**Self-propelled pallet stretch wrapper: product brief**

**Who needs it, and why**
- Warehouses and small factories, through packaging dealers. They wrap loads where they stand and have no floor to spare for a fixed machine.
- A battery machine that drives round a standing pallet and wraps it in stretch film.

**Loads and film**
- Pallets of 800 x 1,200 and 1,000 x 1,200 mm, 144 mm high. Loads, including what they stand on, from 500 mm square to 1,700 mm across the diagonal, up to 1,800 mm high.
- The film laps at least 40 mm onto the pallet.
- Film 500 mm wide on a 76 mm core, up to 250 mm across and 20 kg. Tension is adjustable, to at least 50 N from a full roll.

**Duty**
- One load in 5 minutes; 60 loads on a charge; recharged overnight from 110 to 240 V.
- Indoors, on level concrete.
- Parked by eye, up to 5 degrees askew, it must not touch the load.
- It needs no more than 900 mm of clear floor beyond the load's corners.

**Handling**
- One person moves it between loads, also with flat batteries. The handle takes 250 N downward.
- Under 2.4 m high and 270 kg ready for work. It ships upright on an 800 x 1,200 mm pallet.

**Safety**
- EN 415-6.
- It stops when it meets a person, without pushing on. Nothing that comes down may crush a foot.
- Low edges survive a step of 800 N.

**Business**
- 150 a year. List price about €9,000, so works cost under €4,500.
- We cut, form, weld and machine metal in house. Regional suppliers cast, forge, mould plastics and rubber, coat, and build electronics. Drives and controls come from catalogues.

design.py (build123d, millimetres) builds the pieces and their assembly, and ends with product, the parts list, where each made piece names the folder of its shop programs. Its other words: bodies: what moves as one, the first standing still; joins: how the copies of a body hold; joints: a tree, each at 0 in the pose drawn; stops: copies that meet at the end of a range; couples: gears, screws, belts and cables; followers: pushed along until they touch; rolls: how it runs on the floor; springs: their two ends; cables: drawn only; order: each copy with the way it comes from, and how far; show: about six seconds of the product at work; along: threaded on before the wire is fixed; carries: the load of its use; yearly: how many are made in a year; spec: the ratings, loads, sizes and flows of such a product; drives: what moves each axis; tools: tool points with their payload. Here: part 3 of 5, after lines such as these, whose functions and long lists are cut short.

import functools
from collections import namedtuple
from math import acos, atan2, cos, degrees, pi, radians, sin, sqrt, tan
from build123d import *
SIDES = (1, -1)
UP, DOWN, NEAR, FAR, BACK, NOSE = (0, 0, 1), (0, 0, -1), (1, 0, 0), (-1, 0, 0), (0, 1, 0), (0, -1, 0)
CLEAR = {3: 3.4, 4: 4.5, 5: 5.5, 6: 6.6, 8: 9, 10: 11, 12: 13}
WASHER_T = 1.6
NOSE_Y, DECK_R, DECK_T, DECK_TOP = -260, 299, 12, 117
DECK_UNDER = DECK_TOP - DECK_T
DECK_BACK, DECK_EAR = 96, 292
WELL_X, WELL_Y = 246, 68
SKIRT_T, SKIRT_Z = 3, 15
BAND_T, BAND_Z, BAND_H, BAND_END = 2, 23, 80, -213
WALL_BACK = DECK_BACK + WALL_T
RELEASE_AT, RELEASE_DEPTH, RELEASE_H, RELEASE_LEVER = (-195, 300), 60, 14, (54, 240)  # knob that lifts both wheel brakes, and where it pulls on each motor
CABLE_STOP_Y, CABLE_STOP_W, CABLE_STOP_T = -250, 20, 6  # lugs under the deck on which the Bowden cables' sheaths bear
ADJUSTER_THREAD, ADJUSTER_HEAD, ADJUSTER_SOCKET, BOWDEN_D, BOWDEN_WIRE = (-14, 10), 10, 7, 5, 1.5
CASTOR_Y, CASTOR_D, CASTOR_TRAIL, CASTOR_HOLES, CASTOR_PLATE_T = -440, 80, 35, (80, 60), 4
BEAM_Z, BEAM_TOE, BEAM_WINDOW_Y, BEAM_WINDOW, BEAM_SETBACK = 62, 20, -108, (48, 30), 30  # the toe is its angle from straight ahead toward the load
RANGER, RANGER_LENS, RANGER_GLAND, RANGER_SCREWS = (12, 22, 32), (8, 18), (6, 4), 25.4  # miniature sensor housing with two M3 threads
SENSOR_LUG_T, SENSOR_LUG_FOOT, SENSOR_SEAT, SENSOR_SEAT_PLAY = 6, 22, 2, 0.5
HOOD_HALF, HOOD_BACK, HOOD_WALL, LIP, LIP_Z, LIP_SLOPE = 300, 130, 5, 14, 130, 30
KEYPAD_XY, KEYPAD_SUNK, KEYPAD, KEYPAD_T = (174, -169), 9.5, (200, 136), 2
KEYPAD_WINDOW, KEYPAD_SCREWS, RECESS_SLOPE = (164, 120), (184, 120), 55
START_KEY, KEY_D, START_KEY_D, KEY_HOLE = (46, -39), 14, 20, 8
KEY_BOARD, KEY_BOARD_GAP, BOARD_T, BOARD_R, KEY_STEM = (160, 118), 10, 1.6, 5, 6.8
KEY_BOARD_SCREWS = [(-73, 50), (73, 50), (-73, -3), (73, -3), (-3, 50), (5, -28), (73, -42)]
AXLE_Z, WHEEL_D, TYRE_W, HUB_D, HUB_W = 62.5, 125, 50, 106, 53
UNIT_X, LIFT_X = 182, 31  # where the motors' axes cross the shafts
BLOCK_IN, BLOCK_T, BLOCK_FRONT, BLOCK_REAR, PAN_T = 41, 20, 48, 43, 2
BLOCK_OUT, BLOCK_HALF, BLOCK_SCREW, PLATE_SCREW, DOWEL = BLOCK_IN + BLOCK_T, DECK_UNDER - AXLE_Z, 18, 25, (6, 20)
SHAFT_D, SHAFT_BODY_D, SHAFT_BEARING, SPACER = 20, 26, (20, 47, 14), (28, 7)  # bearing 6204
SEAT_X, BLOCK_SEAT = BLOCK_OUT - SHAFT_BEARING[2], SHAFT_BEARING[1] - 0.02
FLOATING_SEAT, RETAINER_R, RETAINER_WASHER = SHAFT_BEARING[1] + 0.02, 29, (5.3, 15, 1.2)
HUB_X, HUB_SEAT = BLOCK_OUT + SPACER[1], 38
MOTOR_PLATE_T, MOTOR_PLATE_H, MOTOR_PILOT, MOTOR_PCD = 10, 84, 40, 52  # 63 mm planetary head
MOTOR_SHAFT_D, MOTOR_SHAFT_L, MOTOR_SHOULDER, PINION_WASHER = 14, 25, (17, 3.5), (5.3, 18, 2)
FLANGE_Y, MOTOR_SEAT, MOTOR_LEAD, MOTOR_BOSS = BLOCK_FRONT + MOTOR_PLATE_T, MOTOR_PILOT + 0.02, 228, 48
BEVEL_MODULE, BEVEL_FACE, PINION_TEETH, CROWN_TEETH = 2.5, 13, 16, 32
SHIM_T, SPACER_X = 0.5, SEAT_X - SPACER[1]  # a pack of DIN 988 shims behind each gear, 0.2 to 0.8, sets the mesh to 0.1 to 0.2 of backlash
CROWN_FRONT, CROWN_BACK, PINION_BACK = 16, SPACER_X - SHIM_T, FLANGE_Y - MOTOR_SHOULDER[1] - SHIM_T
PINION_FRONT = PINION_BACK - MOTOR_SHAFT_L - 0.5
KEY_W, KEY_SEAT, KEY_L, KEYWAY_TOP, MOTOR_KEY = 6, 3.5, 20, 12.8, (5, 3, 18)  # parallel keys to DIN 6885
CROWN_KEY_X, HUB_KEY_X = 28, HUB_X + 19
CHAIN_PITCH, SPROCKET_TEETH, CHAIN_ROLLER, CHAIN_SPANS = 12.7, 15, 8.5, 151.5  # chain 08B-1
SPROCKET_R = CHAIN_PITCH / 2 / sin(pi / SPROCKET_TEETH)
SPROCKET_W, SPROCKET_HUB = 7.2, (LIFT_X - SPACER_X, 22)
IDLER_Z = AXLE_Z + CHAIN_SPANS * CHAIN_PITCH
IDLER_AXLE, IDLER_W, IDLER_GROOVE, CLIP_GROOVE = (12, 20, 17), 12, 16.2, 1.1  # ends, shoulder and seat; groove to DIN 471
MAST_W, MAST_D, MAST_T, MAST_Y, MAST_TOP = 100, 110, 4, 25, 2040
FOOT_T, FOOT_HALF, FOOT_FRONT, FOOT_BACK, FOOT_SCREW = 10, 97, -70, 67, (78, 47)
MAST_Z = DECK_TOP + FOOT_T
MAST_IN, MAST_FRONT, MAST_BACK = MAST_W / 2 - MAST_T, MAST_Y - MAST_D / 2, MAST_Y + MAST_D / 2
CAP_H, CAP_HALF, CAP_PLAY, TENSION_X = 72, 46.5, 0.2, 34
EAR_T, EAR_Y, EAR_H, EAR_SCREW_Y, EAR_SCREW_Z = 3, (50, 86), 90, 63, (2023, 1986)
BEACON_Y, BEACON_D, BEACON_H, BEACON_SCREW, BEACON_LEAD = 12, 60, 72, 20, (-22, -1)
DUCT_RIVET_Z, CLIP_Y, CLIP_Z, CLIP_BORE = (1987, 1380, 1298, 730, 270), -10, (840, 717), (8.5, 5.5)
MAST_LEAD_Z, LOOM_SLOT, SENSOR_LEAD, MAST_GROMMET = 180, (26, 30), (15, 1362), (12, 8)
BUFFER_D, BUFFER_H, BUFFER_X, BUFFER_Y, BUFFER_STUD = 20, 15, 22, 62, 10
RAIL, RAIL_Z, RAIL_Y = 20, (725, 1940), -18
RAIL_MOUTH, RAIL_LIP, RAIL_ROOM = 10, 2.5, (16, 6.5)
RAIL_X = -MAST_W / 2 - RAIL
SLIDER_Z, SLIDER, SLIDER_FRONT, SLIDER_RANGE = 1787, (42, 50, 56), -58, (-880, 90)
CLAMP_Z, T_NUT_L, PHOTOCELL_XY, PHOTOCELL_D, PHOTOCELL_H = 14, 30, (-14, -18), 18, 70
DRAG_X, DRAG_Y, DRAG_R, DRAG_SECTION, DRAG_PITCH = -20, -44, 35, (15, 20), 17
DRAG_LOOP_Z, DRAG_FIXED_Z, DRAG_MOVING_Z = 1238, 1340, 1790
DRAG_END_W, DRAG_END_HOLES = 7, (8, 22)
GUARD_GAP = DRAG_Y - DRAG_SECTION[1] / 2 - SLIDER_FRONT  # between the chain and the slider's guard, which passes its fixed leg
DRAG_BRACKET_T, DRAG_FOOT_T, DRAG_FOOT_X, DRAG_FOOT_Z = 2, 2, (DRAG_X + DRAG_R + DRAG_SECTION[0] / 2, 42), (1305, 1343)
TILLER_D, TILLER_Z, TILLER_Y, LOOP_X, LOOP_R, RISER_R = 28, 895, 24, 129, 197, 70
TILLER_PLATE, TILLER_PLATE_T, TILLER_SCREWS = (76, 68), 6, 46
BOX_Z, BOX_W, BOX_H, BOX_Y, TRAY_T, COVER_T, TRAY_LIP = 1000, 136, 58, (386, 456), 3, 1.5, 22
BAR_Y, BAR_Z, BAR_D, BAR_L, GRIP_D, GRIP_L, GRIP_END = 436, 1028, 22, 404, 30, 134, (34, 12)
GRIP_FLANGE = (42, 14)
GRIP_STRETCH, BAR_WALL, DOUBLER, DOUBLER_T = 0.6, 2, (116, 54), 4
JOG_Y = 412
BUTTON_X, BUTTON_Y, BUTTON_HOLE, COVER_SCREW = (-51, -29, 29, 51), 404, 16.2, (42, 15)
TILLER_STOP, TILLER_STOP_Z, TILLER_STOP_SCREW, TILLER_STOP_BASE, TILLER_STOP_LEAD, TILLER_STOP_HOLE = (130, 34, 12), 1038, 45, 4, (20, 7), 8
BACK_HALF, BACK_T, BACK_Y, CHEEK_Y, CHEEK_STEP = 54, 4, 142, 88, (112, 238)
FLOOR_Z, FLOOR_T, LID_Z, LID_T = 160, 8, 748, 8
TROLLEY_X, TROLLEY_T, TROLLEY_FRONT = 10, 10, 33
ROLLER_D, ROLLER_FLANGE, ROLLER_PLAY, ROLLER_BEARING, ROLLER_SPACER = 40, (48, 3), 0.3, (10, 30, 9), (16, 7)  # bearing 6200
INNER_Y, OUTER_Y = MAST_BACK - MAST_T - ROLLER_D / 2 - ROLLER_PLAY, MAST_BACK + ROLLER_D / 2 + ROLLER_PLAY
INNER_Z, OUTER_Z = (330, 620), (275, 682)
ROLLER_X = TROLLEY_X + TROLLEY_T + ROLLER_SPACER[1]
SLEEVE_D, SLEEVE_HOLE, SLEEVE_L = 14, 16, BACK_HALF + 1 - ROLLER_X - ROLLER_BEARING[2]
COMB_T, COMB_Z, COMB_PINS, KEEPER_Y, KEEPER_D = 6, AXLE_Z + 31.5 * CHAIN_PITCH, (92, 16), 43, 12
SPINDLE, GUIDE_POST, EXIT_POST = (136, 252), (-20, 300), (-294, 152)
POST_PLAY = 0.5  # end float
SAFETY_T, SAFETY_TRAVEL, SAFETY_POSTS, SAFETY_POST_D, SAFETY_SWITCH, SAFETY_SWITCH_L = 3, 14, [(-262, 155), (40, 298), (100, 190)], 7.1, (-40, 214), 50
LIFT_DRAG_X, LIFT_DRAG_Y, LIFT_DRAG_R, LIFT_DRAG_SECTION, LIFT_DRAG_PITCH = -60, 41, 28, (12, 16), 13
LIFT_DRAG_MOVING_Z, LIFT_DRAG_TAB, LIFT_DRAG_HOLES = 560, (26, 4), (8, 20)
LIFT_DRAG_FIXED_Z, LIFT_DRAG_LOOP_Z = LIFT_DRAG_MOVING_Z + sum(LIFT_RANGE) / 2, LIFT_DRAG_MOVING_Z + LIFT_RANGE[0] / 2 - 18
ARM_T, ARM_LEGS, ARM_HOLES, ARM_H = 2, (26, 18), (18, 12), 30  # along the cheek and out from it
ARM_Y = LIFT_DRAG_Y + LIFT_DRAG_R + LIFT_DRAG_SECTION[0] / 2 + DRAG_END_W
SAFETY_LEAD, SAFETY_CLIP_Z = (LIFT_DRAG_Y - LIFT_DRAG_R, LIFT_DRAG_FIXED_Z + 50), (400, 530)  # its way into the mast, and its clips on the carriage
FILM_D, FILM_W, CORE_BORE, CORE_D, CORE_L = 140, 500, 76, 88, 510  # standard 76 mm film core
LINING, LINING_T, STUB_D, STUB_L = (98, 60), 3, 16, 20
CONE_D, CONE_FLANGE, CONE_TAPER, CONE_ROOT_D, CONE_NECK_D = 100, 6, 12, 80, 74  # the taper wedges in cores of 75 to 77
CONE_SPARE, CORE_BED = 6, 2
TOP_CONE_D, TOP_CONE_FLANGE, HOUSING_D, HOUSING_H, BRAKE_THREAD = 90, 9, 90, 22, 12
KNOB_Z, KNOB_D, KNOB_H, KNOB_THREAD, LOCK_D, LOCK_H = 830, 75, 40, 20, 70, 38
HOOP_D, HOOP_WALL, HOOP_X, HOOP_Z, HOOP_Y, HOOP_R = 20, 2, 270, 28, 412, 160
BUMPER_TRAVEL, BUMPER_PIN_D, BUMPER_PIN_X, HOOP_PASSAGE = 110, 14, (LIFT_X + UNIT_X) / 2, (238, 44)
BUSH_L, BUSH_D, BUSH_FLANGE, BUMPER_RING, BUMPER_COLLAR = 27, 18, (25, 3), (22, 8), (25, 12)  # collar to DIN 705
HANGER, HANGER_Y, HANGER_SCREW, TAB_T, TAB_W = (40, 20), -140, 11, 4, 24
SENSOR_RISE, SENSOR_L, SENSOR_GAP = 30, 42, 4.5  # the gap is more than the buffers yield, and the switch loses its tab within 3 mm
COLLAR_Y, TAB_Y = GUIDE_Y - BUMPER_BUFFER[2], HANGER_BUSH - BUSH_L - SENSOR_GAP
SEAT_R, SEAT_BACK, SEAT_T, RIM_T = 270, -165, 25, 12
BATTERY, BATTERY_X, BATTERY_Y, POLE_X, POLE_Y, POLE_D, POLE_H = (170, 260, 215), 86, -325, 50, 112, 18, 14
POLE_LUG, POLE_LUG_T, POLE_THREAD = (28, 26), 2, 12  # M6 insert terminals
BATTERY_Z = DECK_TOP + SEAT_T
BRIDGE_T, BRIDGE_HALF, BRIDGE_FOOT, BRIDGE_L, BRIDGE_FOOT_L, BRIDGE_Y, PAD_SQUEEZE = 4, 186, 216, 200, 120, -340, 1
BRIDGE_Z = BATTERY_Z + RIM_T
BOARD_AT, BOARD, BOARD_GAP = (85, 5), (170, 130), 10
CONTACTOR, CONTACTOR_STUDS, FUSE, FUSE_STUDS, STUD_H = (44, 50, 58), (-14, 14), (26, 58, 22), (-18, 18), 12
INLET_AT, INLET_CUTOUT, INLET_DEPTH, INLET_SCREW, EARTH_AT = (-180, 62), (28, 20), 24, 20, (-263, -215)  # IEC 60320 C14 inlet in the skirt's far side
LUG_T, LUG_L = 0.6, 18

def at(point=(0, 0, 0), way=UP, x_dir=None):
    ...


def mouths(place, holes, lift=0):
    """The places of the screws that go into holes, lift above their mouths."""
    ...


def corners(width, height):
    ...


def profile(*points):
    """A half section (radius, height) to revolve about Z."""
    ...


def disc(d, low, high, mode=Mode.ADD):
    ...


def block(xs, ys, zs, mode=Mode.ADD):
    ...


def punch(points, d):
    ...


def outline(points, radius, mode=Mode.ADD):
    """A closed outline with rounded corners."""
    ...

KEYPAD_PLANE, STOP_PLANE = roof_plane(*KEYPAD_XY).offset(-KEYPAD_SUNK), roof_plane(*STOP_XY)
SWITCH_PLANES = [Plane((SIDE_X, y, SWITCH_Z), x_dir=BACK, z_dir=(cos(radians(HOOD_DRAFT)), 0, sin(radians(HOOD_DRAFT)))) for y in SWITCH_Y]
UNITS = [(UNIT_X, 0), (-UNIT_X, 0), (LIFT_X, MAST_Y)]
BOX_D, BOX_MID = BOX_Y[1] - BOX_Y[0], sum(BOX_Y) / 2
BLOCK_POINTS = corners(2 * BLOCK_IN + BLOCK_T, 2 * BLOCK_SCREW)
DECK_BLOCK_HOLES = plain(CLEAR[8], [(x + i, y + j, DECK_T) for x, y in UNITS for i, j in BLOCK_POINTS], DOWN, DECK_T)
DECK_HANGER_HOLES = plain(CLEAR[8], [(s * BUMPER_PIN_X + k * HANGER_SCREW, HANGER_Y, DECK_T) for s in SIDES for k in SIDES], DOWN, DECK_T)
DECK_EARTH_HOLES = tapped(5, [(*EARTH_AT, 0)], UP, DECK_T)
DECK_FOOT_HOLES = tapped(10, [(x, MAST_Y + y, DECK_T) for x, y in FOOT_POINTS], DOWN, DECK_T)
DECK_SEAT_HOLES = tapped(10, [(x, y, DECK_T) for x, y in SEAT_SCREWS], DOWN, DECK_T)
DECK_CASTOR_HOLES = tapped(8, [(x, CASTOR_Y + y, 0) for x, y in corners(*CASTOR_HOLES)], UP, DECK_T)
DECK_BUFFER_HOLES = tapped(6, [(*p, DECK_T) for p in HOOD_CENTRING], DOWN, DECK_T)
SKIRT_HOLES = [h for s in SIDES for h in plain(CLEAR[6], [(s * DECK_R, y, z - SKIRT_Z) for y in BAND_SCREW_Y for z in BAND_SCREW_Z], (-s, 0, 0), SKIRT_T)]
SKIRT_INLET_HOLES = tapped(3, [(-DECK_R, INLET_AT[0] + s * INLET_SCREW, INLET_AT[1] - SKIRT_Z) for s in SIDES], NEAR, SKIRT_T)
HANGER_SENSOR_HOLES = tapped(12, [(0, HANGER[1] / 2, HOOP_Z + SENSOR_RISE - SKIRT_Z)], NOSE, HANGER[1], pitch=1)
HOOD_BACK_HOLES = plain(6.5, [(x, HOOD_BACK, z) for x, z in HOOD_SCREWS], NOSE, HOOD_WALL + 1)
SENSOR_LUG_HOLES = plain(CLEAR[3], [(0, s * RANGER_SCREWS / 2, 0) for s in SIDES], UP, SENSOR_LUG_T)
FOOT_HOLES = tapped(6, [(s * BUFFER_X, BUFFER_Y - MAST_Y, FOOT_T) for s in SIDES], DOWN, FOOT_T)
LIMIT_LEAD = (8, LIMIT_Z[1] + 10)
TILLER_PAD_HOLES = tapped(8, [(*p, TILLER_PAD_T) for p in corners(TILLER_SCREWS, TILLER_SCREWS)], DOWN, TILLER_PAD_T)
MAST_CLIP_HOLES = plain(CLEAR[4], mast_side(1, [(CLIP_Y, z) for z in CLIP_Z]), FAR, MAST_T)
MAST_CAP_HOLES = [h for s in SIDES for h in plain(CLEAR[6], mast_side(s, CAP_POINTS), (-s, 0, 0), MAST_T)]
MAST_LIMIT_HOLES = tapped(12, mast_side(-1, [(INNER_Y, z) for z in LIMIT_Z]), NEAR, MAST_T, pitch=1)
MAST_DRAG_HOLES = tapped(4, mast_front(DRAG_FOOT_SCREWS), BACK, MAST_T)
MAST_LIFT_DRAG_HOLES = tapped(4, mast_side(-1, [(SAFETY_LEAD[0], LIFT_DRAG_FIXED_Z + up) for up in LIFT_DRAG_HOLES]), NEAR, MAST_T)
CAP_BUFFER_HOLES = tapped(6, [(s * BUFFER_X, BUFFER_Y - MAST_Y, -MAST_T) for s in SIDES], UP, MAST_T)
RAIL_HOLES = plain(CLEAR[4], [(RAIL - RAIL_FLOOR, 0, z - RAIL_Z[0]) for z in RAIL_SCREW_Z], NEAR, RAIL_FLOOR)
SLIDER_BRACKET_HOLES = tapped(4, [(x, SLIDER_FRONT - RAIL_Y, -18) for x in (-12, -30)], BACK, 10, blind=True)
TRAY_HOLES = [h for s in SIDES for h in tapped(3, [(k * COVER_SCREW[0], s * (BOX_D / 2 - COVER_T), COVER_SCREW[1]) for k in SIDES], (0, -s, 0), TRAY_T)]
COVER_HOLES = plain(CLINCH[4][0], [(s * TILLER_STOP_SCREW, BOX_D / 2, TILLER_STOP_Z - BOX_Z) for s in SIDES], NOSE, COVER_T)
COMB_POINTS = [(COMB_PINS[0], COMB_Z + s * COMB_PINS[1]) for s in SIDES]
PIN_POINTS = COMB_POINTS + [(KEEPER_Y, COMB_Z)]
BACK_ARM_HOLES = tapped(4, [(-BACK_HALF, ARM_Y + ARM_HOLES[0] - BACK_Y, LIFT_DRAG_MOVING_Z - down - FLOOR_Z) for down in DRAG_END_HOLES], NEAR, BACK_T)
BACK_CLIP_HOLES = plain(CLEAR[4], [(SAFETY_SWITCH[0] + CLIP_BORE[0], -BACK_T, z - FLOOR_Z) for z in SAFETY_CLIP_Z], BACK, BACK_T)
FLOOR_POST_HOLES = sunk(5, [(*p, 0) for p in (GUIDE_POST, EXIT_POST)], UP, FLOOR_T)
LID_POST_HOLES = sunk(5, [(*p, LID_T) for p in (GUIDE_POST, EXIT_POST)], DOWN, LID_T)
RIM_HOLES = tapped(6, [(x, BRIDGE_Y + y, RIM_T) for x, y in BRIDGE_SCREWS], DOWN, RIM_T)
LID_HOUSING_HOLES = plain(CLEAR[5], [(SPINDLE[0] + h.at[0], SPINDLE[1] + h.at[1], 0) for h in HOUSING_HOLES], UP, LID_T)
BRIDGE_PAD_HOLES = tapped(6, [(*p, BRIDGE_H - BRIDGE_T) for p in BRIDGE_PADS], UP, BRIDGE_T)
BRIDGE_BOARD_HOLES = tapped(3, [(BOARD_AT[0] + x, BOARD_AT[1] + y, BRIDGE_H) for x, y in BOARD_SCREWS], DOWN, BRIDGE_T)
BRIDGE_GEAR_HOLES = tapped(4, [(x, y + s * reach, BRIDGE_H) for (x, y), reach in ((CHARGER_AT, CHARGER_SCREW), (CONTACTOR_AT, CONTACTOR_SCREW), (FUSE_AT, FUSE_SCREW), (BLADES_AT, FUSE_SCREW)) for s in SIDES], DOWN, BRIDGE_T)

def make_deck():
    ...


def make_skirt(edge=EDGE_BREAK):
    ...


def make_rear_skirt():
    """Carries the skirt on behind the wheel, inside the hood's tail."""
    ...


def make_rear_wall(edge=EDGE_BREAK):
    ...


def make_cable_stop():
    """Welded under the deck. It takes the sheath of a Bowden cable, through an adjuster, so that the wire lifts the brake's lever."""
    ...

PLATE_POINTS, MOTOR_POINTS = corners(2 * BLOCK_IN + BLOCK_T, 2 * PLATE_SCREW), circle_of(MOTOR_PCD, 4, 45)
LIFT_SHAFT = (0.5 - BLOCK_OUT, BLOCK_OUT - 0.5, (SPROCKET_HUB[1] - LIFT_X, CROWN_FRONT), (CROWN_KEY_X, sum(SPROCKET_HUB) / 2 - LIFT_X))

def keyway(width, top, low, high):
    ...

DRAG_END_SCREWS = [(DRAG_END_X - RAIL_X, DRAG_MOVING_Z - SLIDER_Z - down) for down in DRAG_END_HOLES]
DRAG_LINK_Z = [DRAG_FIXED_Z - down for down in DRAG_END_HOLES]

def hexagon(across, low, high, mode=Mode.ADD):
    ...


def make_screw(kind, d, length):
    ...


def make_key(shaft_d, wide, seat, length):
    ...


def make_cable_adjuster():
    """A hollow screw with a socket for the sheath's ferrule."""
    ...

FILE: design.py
def make_pillar(d, across, length, stud):
    """A hexagon pillar, tapped at the top, with a threaded stud below."""
    with BuildPart() as pillar:
        hexagon(across, 0, length)
        disc(d, -stud, 0)
        disc(d, length - min(2.2 * d, length - 2), length, Mode.SUBTRACT)
    return pillar.part


def make_gearmotor(head, motor, brake, lever=False):
    """Planetary head, motor, spring-applied brake and encoder; each is (diameter, length). The flange is z = 0."""
    with BuildPart() as case:
        disc(MOTOR_PILOT, 0, 3)
        z = 0
        for d, length in (head, motor, brake, (44, 22)):
            disc(d, z - length, z)
            z -= length
        chamfer(case.edges().filter_by(GeomType.CIRCLE).group_by(Axis.Z)[0], 2)
        with Locations(at((0, 0, -MOTOR_LEAD), FAR)):
            disc(18, 0, MOTOR_BOSS)
        if lever:
            block((0, RELEASE_LEVER[0] + 6), (-6, 6), (-RELEASE_LEVER[1] - 4, -RELEASE_LEVER[1]))
            with Locations((RELEASE_LEVER[0], 0, -RELEASE_LEVER[1])):
                disc(8, -12, -4)  # the screw nipple that grips the wire
                disc(BOWDEN_WIRE + 0.1, -10, 0, Mode.SUBTRACT)
        disc(MOTOR_SHOULDER[0] + 0.1, -30, 3, Mode.SUBTRACT)
        with Locations(*MOTOR_POINTS):
            disc(5, -12, 0, Mode.SUBTRACT)
    return case.part


MOTOR_SHAFT_END, MOTOR_KEY_Z = MOTOR_SHOULDER[1] + MOTOR_SHAFT_L, MOTOR_SHOULDER[1] + MOTOR_SHAFT_L / 2


def make_motor_shaft():
    with BuildPart() as output:
        disc(MOTOR_SHOULDER[0], -30, MOTOR_SHOULDER[1])
        disc(MOTOR_SHAFT_D, MOTOR_SHOULDER[1], MOTOR_SHAFT_END)
        with Locations((0, 0, MOTOR_KEY_Z)):
            add(make_key(MOTOR_SHAFT_D, *MOTOR_KEY), mode=Mode.SUBTRACT)
        disc(5, MOTOR_SHAFT_END - 12.5, MOTOR_SHAFT_END, Mode.SUBTRACT)
    return output.part


def make_bevel_gear(teeth, mate, bore, hub_d, front, back):
    """A straight bevel gear about Z with its apex at the origin and a tooth on +X."""
    m, cone = BEVEL_MODULE, atan2(teeth, mate)
    r = m * teeth / 2
    reach, virtual = r / sin(cone), r / cos(cone)
    toe, base = 1 - BEVEL_FACE / reach, virtual * cos(radians(20))
    involute = lambda rho: tan(a := acos(min(base / rho, 1))) - a
    half = lambda rho: (pi * m / 4 - 0.1) / virtual + involute(virtual) - involute(rho)
    flank = [(rho * cos(half(rho)) - virtual, rho * sin(half(rho))) for rho in (virtual + m * k for k in (-1.5, -1, -0.5, 0, 0.5, 1))]
    heel = lambda rise, scale=1: ((r + rise * cos(cone)) * scale, (reach * cos(cone) - rise * sin(cone)) * scale)
    with BuildPart() as tooth:
        for scale in (1, toe):
            with BuildSketch(Plane((heel(0, scale)[0], 0, heel(0, scale)[1]), x_dir=(cos(cone), 0, -sin(cone)), z_dir=(sin(cone), 0, cos(cone)))):
                Polygon(*[(u * scale, v * scale) for u, v in [(u, -v) for u, v in flank] + flank[::-1]])
        loft(ruled=True)
    root = -1.2 * m
    with BuildPart() as gear:
        revolve(profile((bore / 2, front), (heel(root, toe)[0] - 1, front), heel(root, toe - 0.005), heel(root, 1.005), heel(root - 3, 1.005), (hub_d / 2, heel(root - 3, 1.005)[1] + 0.5),
                        (hub_d / 2, back), (bore / 2, back)), Axis.Z)
        with PolarLocations(0, teeth):
            add(tooth.part)
    return gear.part


def make_bevel_pinion():
    with BuildPart() as pinion:
        add(make_bevel_gear(PINION_TEETH, CROWN_TEETH, MOTOR_SHAFT_D + 0.03, 32, PINION_FRONT, PINION_BACK))
        keyway(5.03, 9.3, 20, PINION_BACK)
    return pinion.part


def make_bevel_wheel():
    with BuildPart() as wheel:
        add(Rot(0, 0, 180 / CROWN_TEETH) * make_bevel_gear(CROWN_TEETH, PINION_TEETH, SHAFT_D + 0.03, 38, CROWN_FRONT, CROWN_BACK))
        keyway(KEY_W + 0.03, KEYWAY_TOP, 0, CROWN_BACK)
    return wheel.part


def sprocket_rim():
    """The toothed disc, with a roller seat on +X."""
    r = CHAIN_ROLLER / 2 + 0.1
    with BuildSketch() as rim:
        Circle(SPROCKET_R + 2.3)
        with PolarLocations(SPROCKET_R, SPROCKET_TEETH):
            Circle(r, mode=Mode.SUBTRACT)
            Polygon((-r * sin(0.5), -r * cos(0.5)), (4, -r * cos(0.5) - 3.3), (4, r * cos(0.5) + 3.3), (-r * sin(0.5), r * cos(0.5)), mode=Mode.SUBTRACT)
    return rim.sketch

def make_drive_sprocket():
    with BuildPart() as sprocket:
        extrude(sprocket_rim(), SPROCKET_W / 2, both=True)
        disc(38, *SPROCKET_HUB)
        disc(SHAFT_D + 0.03, *SPROCKET_HUB, Mode.SUBTRACT)
        keyway(KEY_W + 0.03, KEYWAY_TOP, *SPROCKET_HUB)
    return sprocket.part


def make_idler_sprocket():
    with BuildPart() as sprocket:
        extrude(sprocket_rim(), SPROCKET_W / 2, both=True)
        disc(44, -IDLER_W / 2, IDLER_W / 2)
        disc(24.5, -IDLER_W, IDLER_W, Mode.SUBTRACT)
    return sprocket.part


def make_lift_chain():
    """One loop about Z, from the drive sprocket at the origin up along Y."""
    span, step = CHAIN_SPANS * CHAIN_PITCH, 2 * pi / SPROCKET_TEETH
    wrap = range(1, SPROCKET_TEETH // 2 + 1)
    half = [(SPROCKET_R, k * CHAIN_PITCH) for k in range(int(CHAIN_SPANS) + 1)] + [(SPROCKET_R * cos(k * step), -SPROCKET_R * sin(k * step)) for k in wrap]
    rollers = half + [(-x, span - y) for x, y in half]
    with BuildPart() as chain:
        for z in (3.9, -8.3):
            with BuildSketch(Plane.XY.offset(z)):
                with Locations((0, span / 2)):
                    SlotCenterToCenter(span, 2 * SPROCKET_R + 11.8, rotation=90)
                    SlotCenterToCenter(span, 2 * SPROCKET_R - 11.8, rotation=90, mode=Mode.SUBTRACT)
            extrude(amount=4.4)
        with Locations(*rollers):
            Cylinder(CHAIN_ROLLER / 2, 7.8)
    return chain.part


def make_tyre():
    with BuildPart() as tyre:
        disc(WHEEL_D, 0, TYRE_W)
        fillet(tyre.edges().filter_by(GeomType.CIRCLE), 4)
        disc(HUB_D + 0.1, 0, TYRE_W, Mode.SUBTRACT)
    return tyre.part


def make_castor_plate():
    with BuildPart() as plate:
        with BuildSketch():
            RectangleRounded(CASTOR_HOLES[0] + 25, CASTOR_HOLES[1] + 22, 10)
            punch(corners(*CASTOR_HOLES), CLEAR[8])
        extrude(amount=-CASTOR_PLATE_T)
        disc(66, -9, -CASTOR_PLATE_T)
        disc(14, -17, -9)
        disc(26, -19, -17)
    return plate.part


CASTOR_DROP = DECK_UNDER - CASTOR_D / 2


def make_castor_fork():
    with BuildPart() as fork:
        disc(70, -16.9, -9.1)
        disc(14.1, -17, -9, Mode.SUBTRACT)
        for x in (18, -21):
            with BuildSketch(Plane.YZ.offset(x)):
                outline([(26, -16), (-26, -16), (-CASTOR_TRAIL - 14, 6 - CASTOR_DROP), (-CASTOR_TRAIL - 10, -12 - CASTOR_DROP), (12 - CASTOR_TRAIL, -12 - CASTOR_DROP)], 3)
            extrude(amount=3, dir=NEAR)
        with Locations(at((0, -CASTOR_TRAIL, -CASTOR_DROP), NEAR)):
            disc(12, -24, 24)
    return fork.part


def make_castor_wheel():
    with BuildPart() as wheel:
        disc(CASTOR_D, -15, 15)
        fillet(wheel.edges().filter_by(GeomType.CIRCLE), 5)
        disc(30, -17.8, 17.8)
        disc(12.1, -18, 18, Mode.SUBTRACT)
    return wheel.part


def make_buffer(stud):
    with BuildPart() as buffer:
        disc(BUFFER_D, 0, BUFFER_H)
        disc(6, -stud, 0)
    return buffer.part


def make_grommet(hole, bore, t, centres=0):
    """3% over the size of its hole; with a distance between centres it is oval."""
    with BuildPart() as grommet:
        for d, low, high, mode in ((1.03 * hole, 0, t, Mode.ADD), (hole + 6, t, t + 2, Mode.ADD), (bore, 0, t + 2, Mode.SUBTRACT)):
            with BuildSketch(Plane.XY.offset(low)):
                if centres:
                    SlotCenterToCenter(centres, d)
                else:
                    Circle(d / 2)
            extrude(amount=high - low, mode=mode)
    return grommet.part


def make_cable_clip():
    with BuildPart() as clip:
        block((-6, 14), (-5, 5), (0, 11))
        disc(4, 0, 8, Mode.SUBTRACT)
        with Locations(at((CLIP_BORE[0], 0, CLIP_BORE[1]), BACK)):
            disc(7, -5, 5, Mode.SUBTRACT)
    return clip.part


def make_beacon_base():
    with BuildPart() as base:
        disc(BEACON_D, 0, 10)
        with Locations(*[(0, s * BEACON_SCREW) for s in SIDES]):
            disc(4, 0, 8, Mode.SUBTRACT)
    return base.part


def make_beacon_lens():
    r = BEACON_D / 2
    with BuildPart() as lens:
        with BuildSketch(Plane.XZ):
            with BuildLine():
                dome = Spline((r, 38), (0.66 * r, BEACON_H - 14), (0, BEACON_H), tangents=((0, 1), (-1, 0.25)))
                Polyline(dome @ 1, (0, 10), (r, 10), dome @ 0)
            make_face()
        revolve(axis=Axis.Z)
    return lens.part


def make_photocell():
    """An M18 barrel with a side optic. It looks along the mast's far side at the carriage's lid, so the slider sets the top of the wrap."""
    with BuildPart() as cell:
        disc(PHOTOCELL_D, -12, 6)
        disc(PHOTOCELL_D + 3, 6, PHOTOCELL_H)
        chamfer(cell.edges().sort_by(Axis.Z)[-1], 2)
        with Locations(at((0, 0, 22), BACK)):
            disc(12, 0, 11.5)
    return cell.part


def make_distance_sensor():
    """The origin is the middle of its face, and the beam runs along +Y."""
    wide, deep, high = RANGER
    with BuildPart() as sensor:
        block((-wide / 2, wide / 2), (-deep, 0), (-high / 2, high / 2))
        fillet(sensor.edges().filter_by(Axis.X), 1.5)
        with BuildSketch(Plane.XZ):
            RectangleRounded(*RANGER_LENS, 2)
        extrude(amount=0.5, mode=Mode.SUBTRACT)
        with Locations((0, -deep / 2, high / 2)):
            disc(RANGER_GLAND[0], 0, RANGER_GLAND[1])
        with Locations(*[at((0, -deep / 2, s * RANGER_SCREWS / 2), NEAR) for s in SIDES]):
            disc(3, -wide / 2, wide / 2, Mode.SUBTRACT)
    return sensor.part


def make_set_collar():
    with BuildPart() as collar:
        disc(BUMPER_COLLAR[0], 0, BUMPER_COLLAR[1])
        disc(BUMPER_PIN_D + 0.03, 0, BUMPER_COLLAR[1], Mode.SUBTRACT)
        with Locations(at((0, 0, BUMPER_COLLAR[1] / 2), NOSE)):
            disc(6, 0, BUMPER_COLLAR[0], Mode.SUBTRACT)
    return collar.part


def make_tube_plug():
    with BuildPart() as plug:
        disc(HOOP_D, 0, 2)
        disc(HOOP_D - 2 * HOOP_WALL + 0.08, -12, 0)
    return plug.part


def make_safety_switch():
    with BuildPart() as switch:
        disc(12, 0, SAFETY_SWITCH_L)
        disc(5.1, 0, 6, Mode.SUBTRACT)
        disc(7.2, 6, 8 + SAFETY_TRAVEL + 0.5, Mode.SUBTRACT)
    return switch.part


def make_safety_plunger():
    with BuildPart() as plunger:
        disc(5, -SAFETY_TRAVEL, 6)
        disc(7, 6, 8)
    return plunger.part


def make_release_knob():
    """A flat wing that is turned, not pulled, so that it stays a finger's gap from the passing carriage."""
    with BuildPart() as knob:
        disc(40, 4, 7)
        with BuildSketch(Plane.XY.offset(7)):
            SlotOverall(40, 8, rotation=90)
        extrude(amount=RELEASE_H - 7)
    return knob.part


def make_tiller_stop():
    with BuildPart() as pad:
        with BuildSketch():
            RectangleRounded(*TILLER_STOP[:2], 8)
        extrude(amount=TILLER_STOP[2])
        fillet(pad.edges().group_by(Axis.Z)[-1], 5)
        with Locations(TILLER_STOP_LEAD):
            disc(TILLER_STOP_HOLE - 0.5, -3, 0)
        with Locations(*[(s * TILLER_STOP_SCREW, 0) for s in SIDES]):
            disc(CLEAR[4], 0, TILLER_STOP_BASE, Mode.SUBTRACT)
            disc(8.5, TILLER_STOP_BASE, TILLER_STOP[2], Mode.SUBTRACT)
    return pad.part


def make_pole_lug():
    """A ring terminal in a shroud that covers the pole and stands above the screw's head."""
    wide, high = POLE_LUG
    with BuildPart() as lug:
        with BuildSketch():
            with Locations((0, 4)):
                RectangleRounded(wide, wide + 8, 6)
        extrude(amount=high)
        disc(POLE_D + 0.5, 0, POLE_H, Mode.SUBTRACT)
        disc(CLEAR[6], POLE_H, high, Mode.SUBTRACT)
        disc(11, POLE_H + POLE_LUG_T, high, Mode.SUBTRACT)
    return lug.part


def make_clamp_screw():
    with BuildPart() as screw:
        revolve(profile((0, -SLIDER[0] - 8), (3, -SLIDER[0] - 8), (3, 0), (22, 0), (24, 3), (24, 16), (19, 24), (7, 28), (7, 68), (5, 70), (0, 70)), Axis.Z)
    return screw.part


def make_slot_nut():
    with BuildPart() as nut:
        block((-T_NUT_L / 2, T_NUT_L / 2), (0.3 - RAIL_ROOM[0] / 2, RAIL_ROOM[0] / 2 - 0.3), (-6, 0))
        disc(6, -6, 0, Mode.SUBTRACT)
    return nut.part


def drag_loop(radius, section, pitch, moving, fixed):
    """A U of links in the XY plane with the loop's centre at the origin, its moving leg at -X and its fixed leg at +X."""
    deep, wide = section
    links = [Location((x, (k + 0.5) * pitch)) for x, high in ((-radius, moving), (radius, fixed)) for k in range(int((high - 30) / pitch))]
    links += [Rot(0, 0, -30 * k - 15) * Pos(radius, 0) for k in range(6)]

    def band(half):
        with BuildSketch() as sketch:
            with BuildLine():
                for r in (radius + half, radius - half):
                    Line((-r, moving), (-r, 0))
                    ThreePointArc((-r, 0), (0, -r), (r, 0))
                    Line((r, 0), (r, fixed))
                Line((-radius - half, moving), (half - radius, moving))
                Line((radius + half, fixed), (radius - half, fixed))
            make_face()
        return sketch.sketch

    with BuildPart() as loop:
        extrude(band(deep / 2), wide / 2, both=True)
        extrude(band(deep / 2 - 2), wide / 2 - 5, both=True, mode=Mode.SUBTRACT)
        with Locations(*links):
            Box(deep + 2, 7, wide - 10, mode=Mode.SUBTRACT)
            disc(5, wide / 2 - 1.5, wide / 2, Mode.SUBTRACT)
    return loop.part


def make_drag_chain():
    """Its fixed end link is tapped."""
    (deep, wide), fixed = DRAG_SECTION, DRAG_FIXED_Z - DRAG_LOOP_Z
    with BuildPart() as chain:
        add(drag_loop(DRAG_R, DRAG_SECTION, DRAG_PITCH, DRAG_MOVING_Z - DRAG_LOOP_Z, fixed))
        block((DRAG_R + deep / 2 - 4.5, DRAG_R + deep / 2), (fixed - 28, fixed), (-wide / 2, wide / 2))
        with Locations(*[at((DRAG_R, fixed - down, 0), NEAR) for down in DRAG_END_HOLES]):
            disc(3, 0, deep / 2, Mode.SUBTRACT)
    return chain.part


def make_drag_end():
    """The chain's moving end bracket, which hooks behind its last link and holds it off the guard."""
    half, wide = DRAG_END_W / 2, DRAG_SECTION[1] / 2
    with BuildPart() as end:
        block((-half, half - 0.1), (-30, 0), (-wide - 2, wide + GUARD_GAP))
        block((-half, half + 10), (-30, 0), (-wide - 2, -wide - 0.1))
        with Locations(*[(0, -down) for down in DRAG_END_HOLES]):
            disc(3, GUARD_GAP, wide + GUARD_GAP, Mode.SUBTRACT)
    return end.part


def make_lift_drag_chain():
    """The tab of its fixed end link lies on the mast, and holds the links 2 off it."""
    half, fixed, wall = LIFT_DRAG_SECTION[0] / 2, LIFT_DRAG_FIXED_Z - LIFT_DRAG_LOOP_Z, LIFT_DRAG_X + MAST_W / 2
    with BuildPart() as chain:
        add(drag_loop(LIFT_DRAG_R, LIFT_DRAG_SECTION, LIFT_DRAG_PITCH, LIFT_DRAG_MOVING_Z - LIFT_DRAG_LOOP_Z, fixed))
        block((LIFT_DRAG_R - half, LIFT_DRAG_R + half), (fixed - LIFT_DRAG_PITCH, fixed + LIFT_DRAG_TAB[0]), (wall, wall + LIFT_DRAG_TAB[1]))
        with Locations(*[(LIFT_DRAG_R, fixed + up, wall) for up in LIFT_DRAG_HOLES]):
            disc(CLEAR[4], 0, LIFT_DRAG_TAB[1], Mode.SUBTRACT)
    return chain.part


def make_lift_drag_end():
    """That chain's moving end bracket, in the frame of the arm that holds it."""
    outer, chain = -ARM_LEGS[1], LIFT_DRAG_X - LIFT_DRAG_SECTION[1] / 2 + BACK_HALF
    with BuildPart() as end:
        block((outer, 0), (0.1 - DRAG_END_W, 0), (-ARM_H, 0))
        block((outer, chain - 0.1), (-DRAG_END_W - 10, 0), (-ARM_H, 0))
        with Locations(*[at((-ARM_HOLES[1], 0, -down), NOSE) for down in DRAG_END_HOLES]):
            disc(3, 0, 6, Mode.SUBTRACT)
    return end.part


def make_grip():
    with BuildPart() as grip:
        disc(GRIP_D, 0, GRIP_L)
        disc(GRIP_END[0], GRIP_L - GRIP_END[1], GRIP_L)
        fillet(grip.edges().sort_by(Axis.Z)[-1], 6)
        revolve(profile((0, 0), (GRIP_FLANGE[0] / 2, 0), (GRIP_FLANGE[0] / 2, 3), (GRIP_D / 2, GRIP_FLANGE[1]), (0, GRIP_FLANGE[1])), Axis.Z)
        disc(BAR_D - GRIP_STRETCH, 0, GRIP_L - 4, Mode.SUBTRACT)
    return grip.part


def make_panel_part(thread, behind, *front):
    """A switch for a round panel hole: threaded barrel behind z = 0, and the half section of what stands in front."""
    with BuildPart() as part:
        revolve(profile((0, -behind), (thread / 2 - 1, -behind), (thread / 2 - 1, -14), (thread / 2, -14), (thread / 2, 0), *front), Axis.Z)
    return part.part


def make_jog_stick():
    with BuildPart() as stick:
        revolve(profile((0, 25), (7, 25), (4, 29), (4, 38), (10, 40), (10, 48), (7, 53), (0, 53)), Axis.Z)
    return stick.part


def make_main_switch():
    with BuildPart() as switch:
        add(make_panel_part(22, 42, (14.5, 0), (14.5, 5), (12.5, 7), (0, 7)))
        with BuildSketch(Plane.XY.offset(7)):
            SlotOverall(25, 9, rotation=45)
        extrude(amount=10, taper=5)
    return switch.part


def make_keypad_key(d):
    """Its rim is bonded to the panel, and a thin web lets the stem down on the board's switch."""
    r, stem = d / 2, KEY_HOLE / 2 - 1
    with BuildPart() as key:
        revolve(profile((0, -KEY_STEM), (stem, -KEY_STEM), (stem, 1.6), (r - 1.8, 1), (r - 1.5, 0), (r, 0), (r - 0.7, 1.3), (stem, 2.1), (0, 2.3)), Axis.Z)
    return key.part


def make_light_pipe():
    with BuildPart() as pipe:
        revolve(profile((0, -6), (1.52, -6), (1.52, 0), (2.2, 0), (1.5, 0.8), (0, 1)), Axis.Z)
    return pipe.part


def make_film_roll():
    with BuildPart() as roll:
        disc(FILM_D, (CORE_L - FILM_W) / 2, (CORE_L + FILM_W) / 2)
        fillet(roll.edges().filter_by(GeomType.CIRCLE), 4)
        disc(CORE_D, 0, CORE_L)
        bed = CORE_BED * (CONE_ROOT_D - CONE_NECK_D) / CONE_TAPER / 2
        revolve(profile((0, 0), (CORE_BORE / 2 + bed, 0), (CORE_BORE / 2, CORE_BED), (CORE_BORE / 2, CORE_L), (0, CORE_L)), Axis.Z, mode=Mode.SUBTRACT)
    return roll.part


def make_brake_knob():
    with BuildPart() as knob:
        revolve(profile((0, 0), (13, 0), (14, 21), (KNOB_D / 2 - 2, 22), (KNOB_D / 2, 24), (KNOB_D / 2, 31), (KNOB_D / 2 - 7, KNOB_H - 3), (14, KNOB_H), (0, KNOB_H)), Axis.Z)
        with PolarLocations(KNOB_D / 2 + 6, 7):
            disc(24, 0, KNOB_H, Mode.SUBTRACT)
        disc(BRAKE_THREAD, 0, KNOB_THREAD, Mode.SUBTRACT)
    return knob.part


def make_lock_nut():
    with BuildPart() as nut:
        disc(25, 0, LOCK_H - 4)
        for turn in (0, 90):
            with BuildSketch(Plane.XZ.rotated((0, 0, turn))):
                outline([(-10, 20), (10, 20), (LOCK_D / 2, LOCK_H - 8), (LOCK_D / 2, LOCK_H), (10, LOCK_H - 5), (-10, LOCK_H - 5), (-LOCK_D / 2, LOCK_H), (-LOCK_D / 2, LOCK_H - 8)], 2)
            extrude(amount=6, both=True)
        disc(BRAKE_THREAD, 0, LOCK_H, Mode.SUBTRACT)
    return nut.part


def make_battery():
    with BuildPart() as battery:
        with BuildSketch():
            RectangleRounded(*BATTERY[:2], 8)
        extrude(amount=BATTERY[2])
        with Locations(*[(s * POLE_X, POLE_Y, BATTERY[2]) for s in SIDES]):
            disc(POLE_D, 0, POLE_H)
            disc(6, POLE_H - POLE_THREAD, POLE_H, Mode.SUBTRACT)
    return battery.part


def make_footed(size, reach, studs=()):
    """A unit on a 2 mm foot with a screw hole at each end, and its terminal studs."""
    with BuildPart() as unit:
        block((-size[0] / 2, size[0] / 2), (-size[1] / 2, size[1] / 2), (0, size[2]))
        fillet(unit.edges().filter_by(Axis.Z), 4)
        block((-12, 12), (-reach - 7, reach + 7), (0, 2))
        with Locations(*[(0, s * reach) for s in SIDES]):
            disc(CLEAR[4], 0, 2, Mode.SUBTRACT)
        for y in studs:
            with Locations((0, y, size[2])):
                disc(12, 0, STUD_H)
    return unit.part


def make_earth_lug():
    with BuildPart() as lug:
        disc(10, 0, LUG_T)
        block((-2, 2), (0, LUG_L), (0, LUG_T))
        block((-2, 2), (8, LUG_L), (0, 4))
        disc(5.3, 0, LUG_T, Mode.SUBTRACT)
    return lug.part


def make_inlet():
    with BuildPart() as inlet:
        with BuildSketch():
            RectangleRounded(2 * INLET_SCREW + 10, INLET_CUTOUT[1] + 4, 6)
            punch([(s * INLET_SCREW, 0) for s in SIDES], CLEAR[3])
        extrude(amount=3)
        with BuildSketch():
            RectangleRounded(INLET_CUTOUT[0] - 0.6, INLET_CUTOUT[1] - 0.6, 2)
        extrude(amount=-INLET_DEPTH)
        block((-12.2, 12.2), (-8.2, 8.2), (-14, 3), Mode.SUBTRACT)
        for x, y in ((-7, -2), (7, -2), (0, 2)):
            block((x - 1, x + 1), (y - 2, y + 2), (-14, -2))
    return inlet.part


# ---------------------------------------------------------------- where the pieces stand

def flipped(point):
    return at(point, DOWN, NEAR)


def across(x, y, z, side=1):
    """A frame whose Z runs across the machine and whose X points to the film end."""
    return at((x, y, z), (side, 0, 0), BACK)


def raised(places, z):
    return [place * Pos(0, 0, z) for place in places]


def on_pins(y, rise=0, way=BACK):
    """A frame on each of the bumper's pins, with its Y up."""
    return [at((s * BUMPER_PIN_X, y, HOOP_Z + rise), way, (-way[1], 0, 0)) for s in SIDES]


DECK_AT, MAST_AT, CAP_AT, WALL_AT = Pos(0, 0, DECK_UNDER), Pos(0, MAST_Y, MAST_Z), Pos(0, MAST_Y, MAST_TOP), at((0, WALL_BACK, 0), NOSE, NEAR)
FOOT_AT, BRIDGE_AT, TRAY_AT, KEYPAD_AT = Pos(0, MAST_Y, DECK_TOP), Pos(0, BRIDGE_Y, BRIDGE_Z), Pos(0, BOX_MID, BOX_Z), Location(KEYPAD_PLANE)
RAIL_AT, SLIDER_AT, SPINDLE_AT = Pos(RAIL_X, RAIL_Y, RAIL_Z[0]), Pos(RAIL_X, RAIL_Y, SLIDER_Z), Pos(*SPINDLE, 0)
SPROCKET_AT, IDLER_AT, DRAG_FOOT_AT = across(0, MAST_Y, AXLE_Z), across(0, MAST_Y, IDLER_Z), Pos(0, MAST_FRONT, DRAG_FOOT_Z[0])
UNIT_SIDES = (1, -1, 1)
SHAFTS = [across(x, y, AXLE_Z, s) for (x, y), s in zip(UNITS, UNIT_SIDES)]
MOTORS = [at((x, y - FLANGE_Y, AXLE_Z), BACK, (s, 0, 0)) for (x, y), s in zip(UNITS, UNIT_SIDES)]
PINIONS = [at((x, y, AXLE_Z), NOSE, (s, 0, 0)) for (x, y), s in zip(UNITS, UNIT_SIDES)]
SHAFT_BEARINGS = raised(SHAFTS, SEAT_X) + raised(SHAFTS, -BLOCK_OUT)
RETAINERS = [place * Pos(s * RETAINER_R, 0, BLOCK_OUT) for place in SHAFTS for s in SIDES]
SHAFT_SPACERS = raised(SHAFTS, SPACER_X) + raised(SHAFTS[:2], BLOCK_OUT) + raised(SHAFTS[2:], -SEAT_X)
SHAFT_KEYS = raised(SHAFTS, CROWN_KEY_X) + raised(SHAFTS[:2], HUB_KEY_X) + raised(SHAFTS[2:], LIFT_SHAFT[3][1])
SHAFT_ENDS = [place * flipped((0, 0, -BLOCK_OUT)) for place in SHAFTS] + raised(SHAFTS[:2], HUB_X + HUB_SEAT) + raised(SHAFTS[2:], BLOCK_OUT)
ROLLER_POINTS = [(s, y, z) for y, heights in ((INNER_Y, INNER_Z), (OUTER_Y, OUTER_Z)) for z in heights for s in SIDES]
ROLLERS = [across(s * ROLLER_X, y, z, s) for s, y, z in ROLLER_POINTS]
COMB_SPACERS, PINS = [across(s * COMB_T / 2, y, z, s) for y, z in COMB_POINTS for s in SIDES], [across(TROLLEY_X + TROLLEY_T, y, z) for y, z in PIN_POINTS]
BACK_AT, ARM_AT = Pos(0, BACK_Y, FLOOR_Z), Pos(-BACK_HALF, ARM_Y, LIFT_DRAG_MOVING_Z)
BOWDEN_X = UNIT_X + RELEASE_LEVER[0]
CABLE_STOPS = [at((s * BOWDEN_X, CABLE_STOP_Y, AXLE_Z), BACK, FAR) for s in SIDES]
RANGER_AT = Pos(SKIRT_T / 2 - DECK_R, BEAM_WINDOW_Y, BEAM_Z) * Rot(0, 0, BEAM_TOE) * Pos(0, -BEAM_SETBACK, 0)
SENSOR_LUG_AT = RANGER_AT * at((RANGER[0] / 2 + SENSOR_LUG_T - SENSOR_SEAT, -RANGER[1] / 2, 0), FAR, NOSE)
POSTS = (GUIDE_POST, EXIT_POST)
POST_ENDS = [Pos(*p, FLOOR_Z) for p in POSTS] + [flipped((*p, LID_Z - POST_PLAY)) for p in POSTS]
PANS, PINION_ENDS = [Pos(x, y, AXLE_Z) for x, y in UNITS], raised(MOTORS, FLANGE_Y - PINION_FRONT)
HANGERS, LIMIT_L, LIMIT_PROUD = [Pos(s * BUMPER_PIN_X, HANGER_Y, SKIRT_Z) for s in SIDES], 30, 2
HOOP_AT, SENSORS, COLLARS = Pos(0, HOOP_Y, HOOP_Z), on_pins(TAB_Y + SENSOR_GAP, SENSOR_RISE), on_pins(COLLAR_Y - BUMPER_COLLAR[1])
LIMITS = mouths(MAST_AT, MAST_LIMIT_HOLES, -MAST_T - LIMIT_PROUD)
SAFETY_AT, SAFETY_TOPS = Pos(*SAFETY_SWITCH, FLOOR_Z - FLOOR_T), [Pos(*p, FLOOR_Z) for p in SAFETY_POSTS]
SWITCH_NUTS = [m for place in HANGERS for m in mouths(place, HANGER_SENSOR_HOLES)] + mouths(MAST_AT, MAST_LIMIT_HOLES) + raised([SAFETY_AT], FLOOR_T)
CLIPS = [across(MAST_IN, CLIP_Y, z, -1) for z in CLIP_Z] + [at((SAFETY_SWITCH[0] + CLIP_BORE[0], BACK_Y, z), BACK, FAR) for z in SAFETY_CLIP_Z]
MAST_GROMMETS = [across(-MAST_IN, *LIMIT_LEAD, -1), at((SENSOR_LEAD[0], MAST_FRONT + MAST_T, SENSOR_LEAD[1]), NOSE), across(-MAST_IN, *SAFETY_LEAD, -1)]
INLET, EARTH, RELEASE = across(-DECK_R, *INLET_AT, -1), at((*EARTH_AT, DECK_UNDER), DOWN, FAR), WALL_AT * flipped((*RELEASE_AT, 0))
POLES = [Pos(s * BATTERY_X + k * POLE_X, BATTERY_Y + POLE_Y, BATTERY_Z + BATTERY[2]) for s in SIDES for k in SIDES]
PHOTOCELL_AT, TILLER_STOP_AT = SLIDER_AT * Pos(*PHOTOCELL_XY, SLIDER[2] / 2), at((0, BOX_Y[1], TILLER_STOP_Z), BACK, FAR)
BUFFERS, SHORT_BUFFERS = mouths(FOOT_AT, FOOT_HOLES) + mouths(DECK_AT, DECK_BUFFER_HOLES), mouths(CAP_AT, CAP_BUFFER_HOLES) + mouths(BRIDGE_AT, BRIDGE_PAD_HOLES)
HOOD_SWITCHES = [Location(p) for p in (*SWITCH_PLANES, STOP_PLANE)]
JOG_AT = Pos(0, JOG_Y, BOX_Z + BOX_H)
BUTTONS = [Pos(x, BUTTON_Y, BOX_Z + BOX_H) * Rot(0, 0, 90) for x in BUTTON_X]
RING_NUTS = raised(HOOD_SWITCHES[:2], -HOOD_WALL - 4) + raised(HOOD_SWITCHES[2:], -HOOD_WALL - 4.2) + raised([JOG_AT], -COVER_T - 4)
MUSHROOM = ((15, 0), (15, 9), (9, 10), (9, 17), (20, 18), (20, 24), (14, 29), (0, 31))
KEYPAD_CORNERS = [KEYPAD_AT * Pos(x, y, 0) for x, y in corners(*KEYPAD_SCREWS)]
KEYPAD_BACKS = [place * flipped((0, 0, -HOOD_WALL)) for place in KEYPAD_CORNERS]
KEYPAD_POSTS = [KEYPAD_AT * flipped((x, y, KEYPAD_T)) for x, y in KEY_BOARD_SCREWS]
DRAG_FACE = at((RAIL_X, SLIDER_FRONT - DRAG_BRACKET_T, SLIDER_Z), NOSE, NEAR)
CASTOR_AT, TILLER_AT, SKIRT_AT = Pos(0, CASTOR_Y, DECK_UNDER), across(MAST_W / 2, TILLER_Y, TILLER_Z), Pos(0, 0, SKIRT_Z)
TRACTION_MOTOR, LIFT_MOTOR = ((63, 78), (77, 135), (72, 42)), ((63, 78), (62, 119), (60, 42))  # head, motor and brake

# Each kind of screw: standard, thread, length and places.
SCREWS = {
    "Block screw": ("ISO4762", 8, 25, mouths(DECK_AT, DECK_BLOCK_HOLES)),
    "Hanger screw": ("ISO4762", 8, 25, mouths(DECK_AT, DECK_HANGER_HOLES)),
    "Pan screw": ("ISO7380", 4, 8, [pan * flipped((x, y, -BLOCK_HALF - PAN_T)) for pan in PANS for x, y in BLOCK_POINTS]),
    "Pinion screw": ("ISO7380", 5, 12, raised(PINION_ENDS, PINION_WASHER[2])),
    "Motor screw": ("ISO4762", 5, 20, [m * Pos(x, y, MOTOR_PLATE_T) for m in MOTORS for x, y in MOTOR_POINTS]),
    "Plate screw": ("ISO4762", 8, 25, [m * flipped((x, y, 0)) for m in MOTORS for x, y in PLATE_POINTS]),
    "Shaft screw": ("ISO7380", 8, 16, raised(SHAFT_ENDS, 2)),

    "Retainer screw": ("ISO7380", 5, 10, raised(RETAINERS, RETAINER_WASHER[2])),
    "Castor screw": ("ISO7380", 8, 16, mouths(DECK_AT, DECK_CASTOR_HOLES, CASTOR_PLATE_T + WASHER_T)),
    "Band screw": ("ISO7380", 6, 14, mouths(SKIRT_AT, SKIRT_HOLES, BAND_T)),
    "Bumper screw": ("ISO7380", 8, 16, on_pins(TAB_Y - TAB_T, way=NOSE)),
    "Foot screw": ("ISO4762", 10, 20, mouths(DECK_AT, DECK_FOOT_HOLES, FOOT_T)),
    "Seat screw": ("ISO4762", 10, 50, mouths(DECK_AT, DECK_SEAT_HOLES, SEAT_T + RIM_T)),
    "Bridge screw": ("ISO4762", 6, 14, mouths(Pos(0, 0, BATTERY_Z), RIM_HOLES, BRIDGE_T)),
    "Pole screw": ("ISO4762", 6, 12, raised(POLES, POLE_H + POLE_LUG_T)),
    "Gear screw": ("ISO4762", 4, 6, mouths(BRIDGE_AT, BRIDGE_GEAR_HOLES, 2)),
    "Board screw": ("ISO7380", 3, 6, mouths(BRIDGE_AT, BRIDGE_BOARD_HOLES, BOARD_GAP + BOARD_T)),
    "Inlet screw": ("ISO7380", 3, 8, mouths(SKIRT_AT, SKIRT_INLET_HOLES, 3)),
    "Sensor screw": ("ISO7380", 3, 8, mouths(SENSOR_LUG_AT, SENSOR_LUG_HOLES)),
    "Earth screw": ("ISO4762", 5, 10, mouths(DECK_AT, DECK_EARTH_HOLES, 2 * LUG_T)),
    "Clip screw": ("ISO7380", 4, 10, mouths(MAST_AT, MAST_CLIP_HOLES) + mouths(BACK_AT, BACK_CLIP_HOLES)),
    "Cap screw": ("ISO7380", 6, 12, mouths(MAST_AT, MAST_CAP_HOLES[::3])),
    "Ear screw": ("ISO7380", 6, 16, mouths(MAST_AT, MAST_CAP_HOLES[1:3] + MAST_CAP_HOLES[4:], EAR_T)),
    "Tension screw": ("ISO4762", 6, 65, [CAP_AT * Pos(s * TENSION_X, 0, 0) for s in SIDES]),
    "Beacon screw": ("ISO7380", 4, 10, [flipped((0, BEACON_Y + s * BEACON_SCREW, MAST_TOP - MAST_T)) for s in SIDES]),
    "Rail screw": ("ISO4762", 4, 16, mouths(RAIL_AT, RAIL_HOLES)),
    "Bracket screw": ("ISO7380", 4, 10, mouths(SLIDER_AT, SLIDER_BRACKET_HOLES, DRAG_BRACKET_T)),
    "Drag end screw": ("ISO7380", 3, 6, [DRAG_FACE * Pos(x, z, 0) for x, z in DRAG_END_SCREWS]),
    "Drag link screw": ("ISO7380", 3, 6, [across(DRAG_FOOT_X[0] + DRAG_FOOT_T, DRAG_Y, z) for z in DRAG_LINK_Z]),
    "Drag foot screw": ("ISO7380", 4, 6, mouths(MAST_AT, MAST_DRAG_HOLES, DRAG_FOOT_T)),
    "Lift drag screw": ("ISO7380", 4, 8, mouths(MAST_AT, MAST_LIFT_DRAG_HOLES, LIFT_DRAG_TAB[1])),
    "Arm screw": ("ISO7380", 4, 6, mouths(BACK_AT, BACK_ARM_HOLES, ARM_T)),
    "Arm end screw": ("ISO7380", 3, 6, [ARM_AT * at((-ARM_HOLES[1], ARM_T, -down), BACK) for down in DRAG_END_HOLES]),
    "Tiller stop screw": ("ISO7380", 4, 8, mouths(TRAY_AT, COVER_HOLES, TILLER_STOP_BASE)),
    "Tiller screw": ("ISO7380", 8, 16, mouths(TILLER_AT, TILLER_PAD_HOLES, TILLER_PLATE_T)),
    "Cover screw": ("ISO7380", 3, 6, mouths(TRAY_AT, TRAY_HOLES, COVER_T)),
    "Inner roller screw": ("DIN7984", 10, 25, raised(ROLLERS[:4], ROLLER_BEARING[2])),
    "Outer roller screw": ("ISO7380", 10, 45, raised(ROLLERS[4:], ROLLER_BEARING[2] + SLEEVE_L)),
    "Lower axle screw": ("ISO10642", 5, 20, mouths(Pos(0, 0, FLOOR_Z - FLOOR_T), FLOOR_POST_HOLES)),
    "Upper axle screw": ("ISO10642", 5, 16, mouths(Pos(0, 0, LID_Z), LID_POST_HOLES)),
    "Stub screw": ("ISO7380", 8, 30, [SPINDLE_AT * Pos(0, 0, FLOOR_Z + STUB_L + 2)]),
    "Housing screw": ("ISO7380", 5, 16, mouths(Pos(0, 0, LID_Z), LID_HOUSING_HOLES)),
    "Safety screw": ("ISO7380", 5, 10, raised(SAFETY_TOPS, 1.2)),
    "Keypad screw": ("ISO7380", 4, 14, raised(KEYPAD_CORNERS, KEYPAD_T)),
    "Key board screw": ("ISO7380", 3, 6, raised(KEYPAD_POSTS, KEYPAD_T + KEY_BOARD_GAP + BOARD_T)),
    "Hood screw": ("ISO7380", 5, 16, mouths(Pos(), HOOD_BACK_HOLES, 1.2)),
}
PILLAR_L = HOOD_BACK - HOOD_WALL - WALL_BACK


def screws(name):
    kind, d, length, places = SCREWS[name]
    return copies(make_screw(kind, d, length), places)


def copies(piece, places):
    return [place * piece for place in places]


if __name__ == "__main__":
    assembly = Compound(children=[
        DECK_AT * make_deck(),  # Deck-1
        SKIRT_AT * make_skirt(),  # Skirt-1
        *copies(make_rear_skirt(), [across(x, WELL_Y, SKIRT_Z) for x in (DECK_EAR - SKIRT_T, -DECK_EAR)]),  # Rear skirt
        WALL_AT * make_rear_wall(),  # Rear wall-1
        *copies(make_cable_stop(), CABLE_STOPS),  # Cable stop
        *copies(make_cable_adjuster(), CABLE_STOPS),  # Cable adjuster
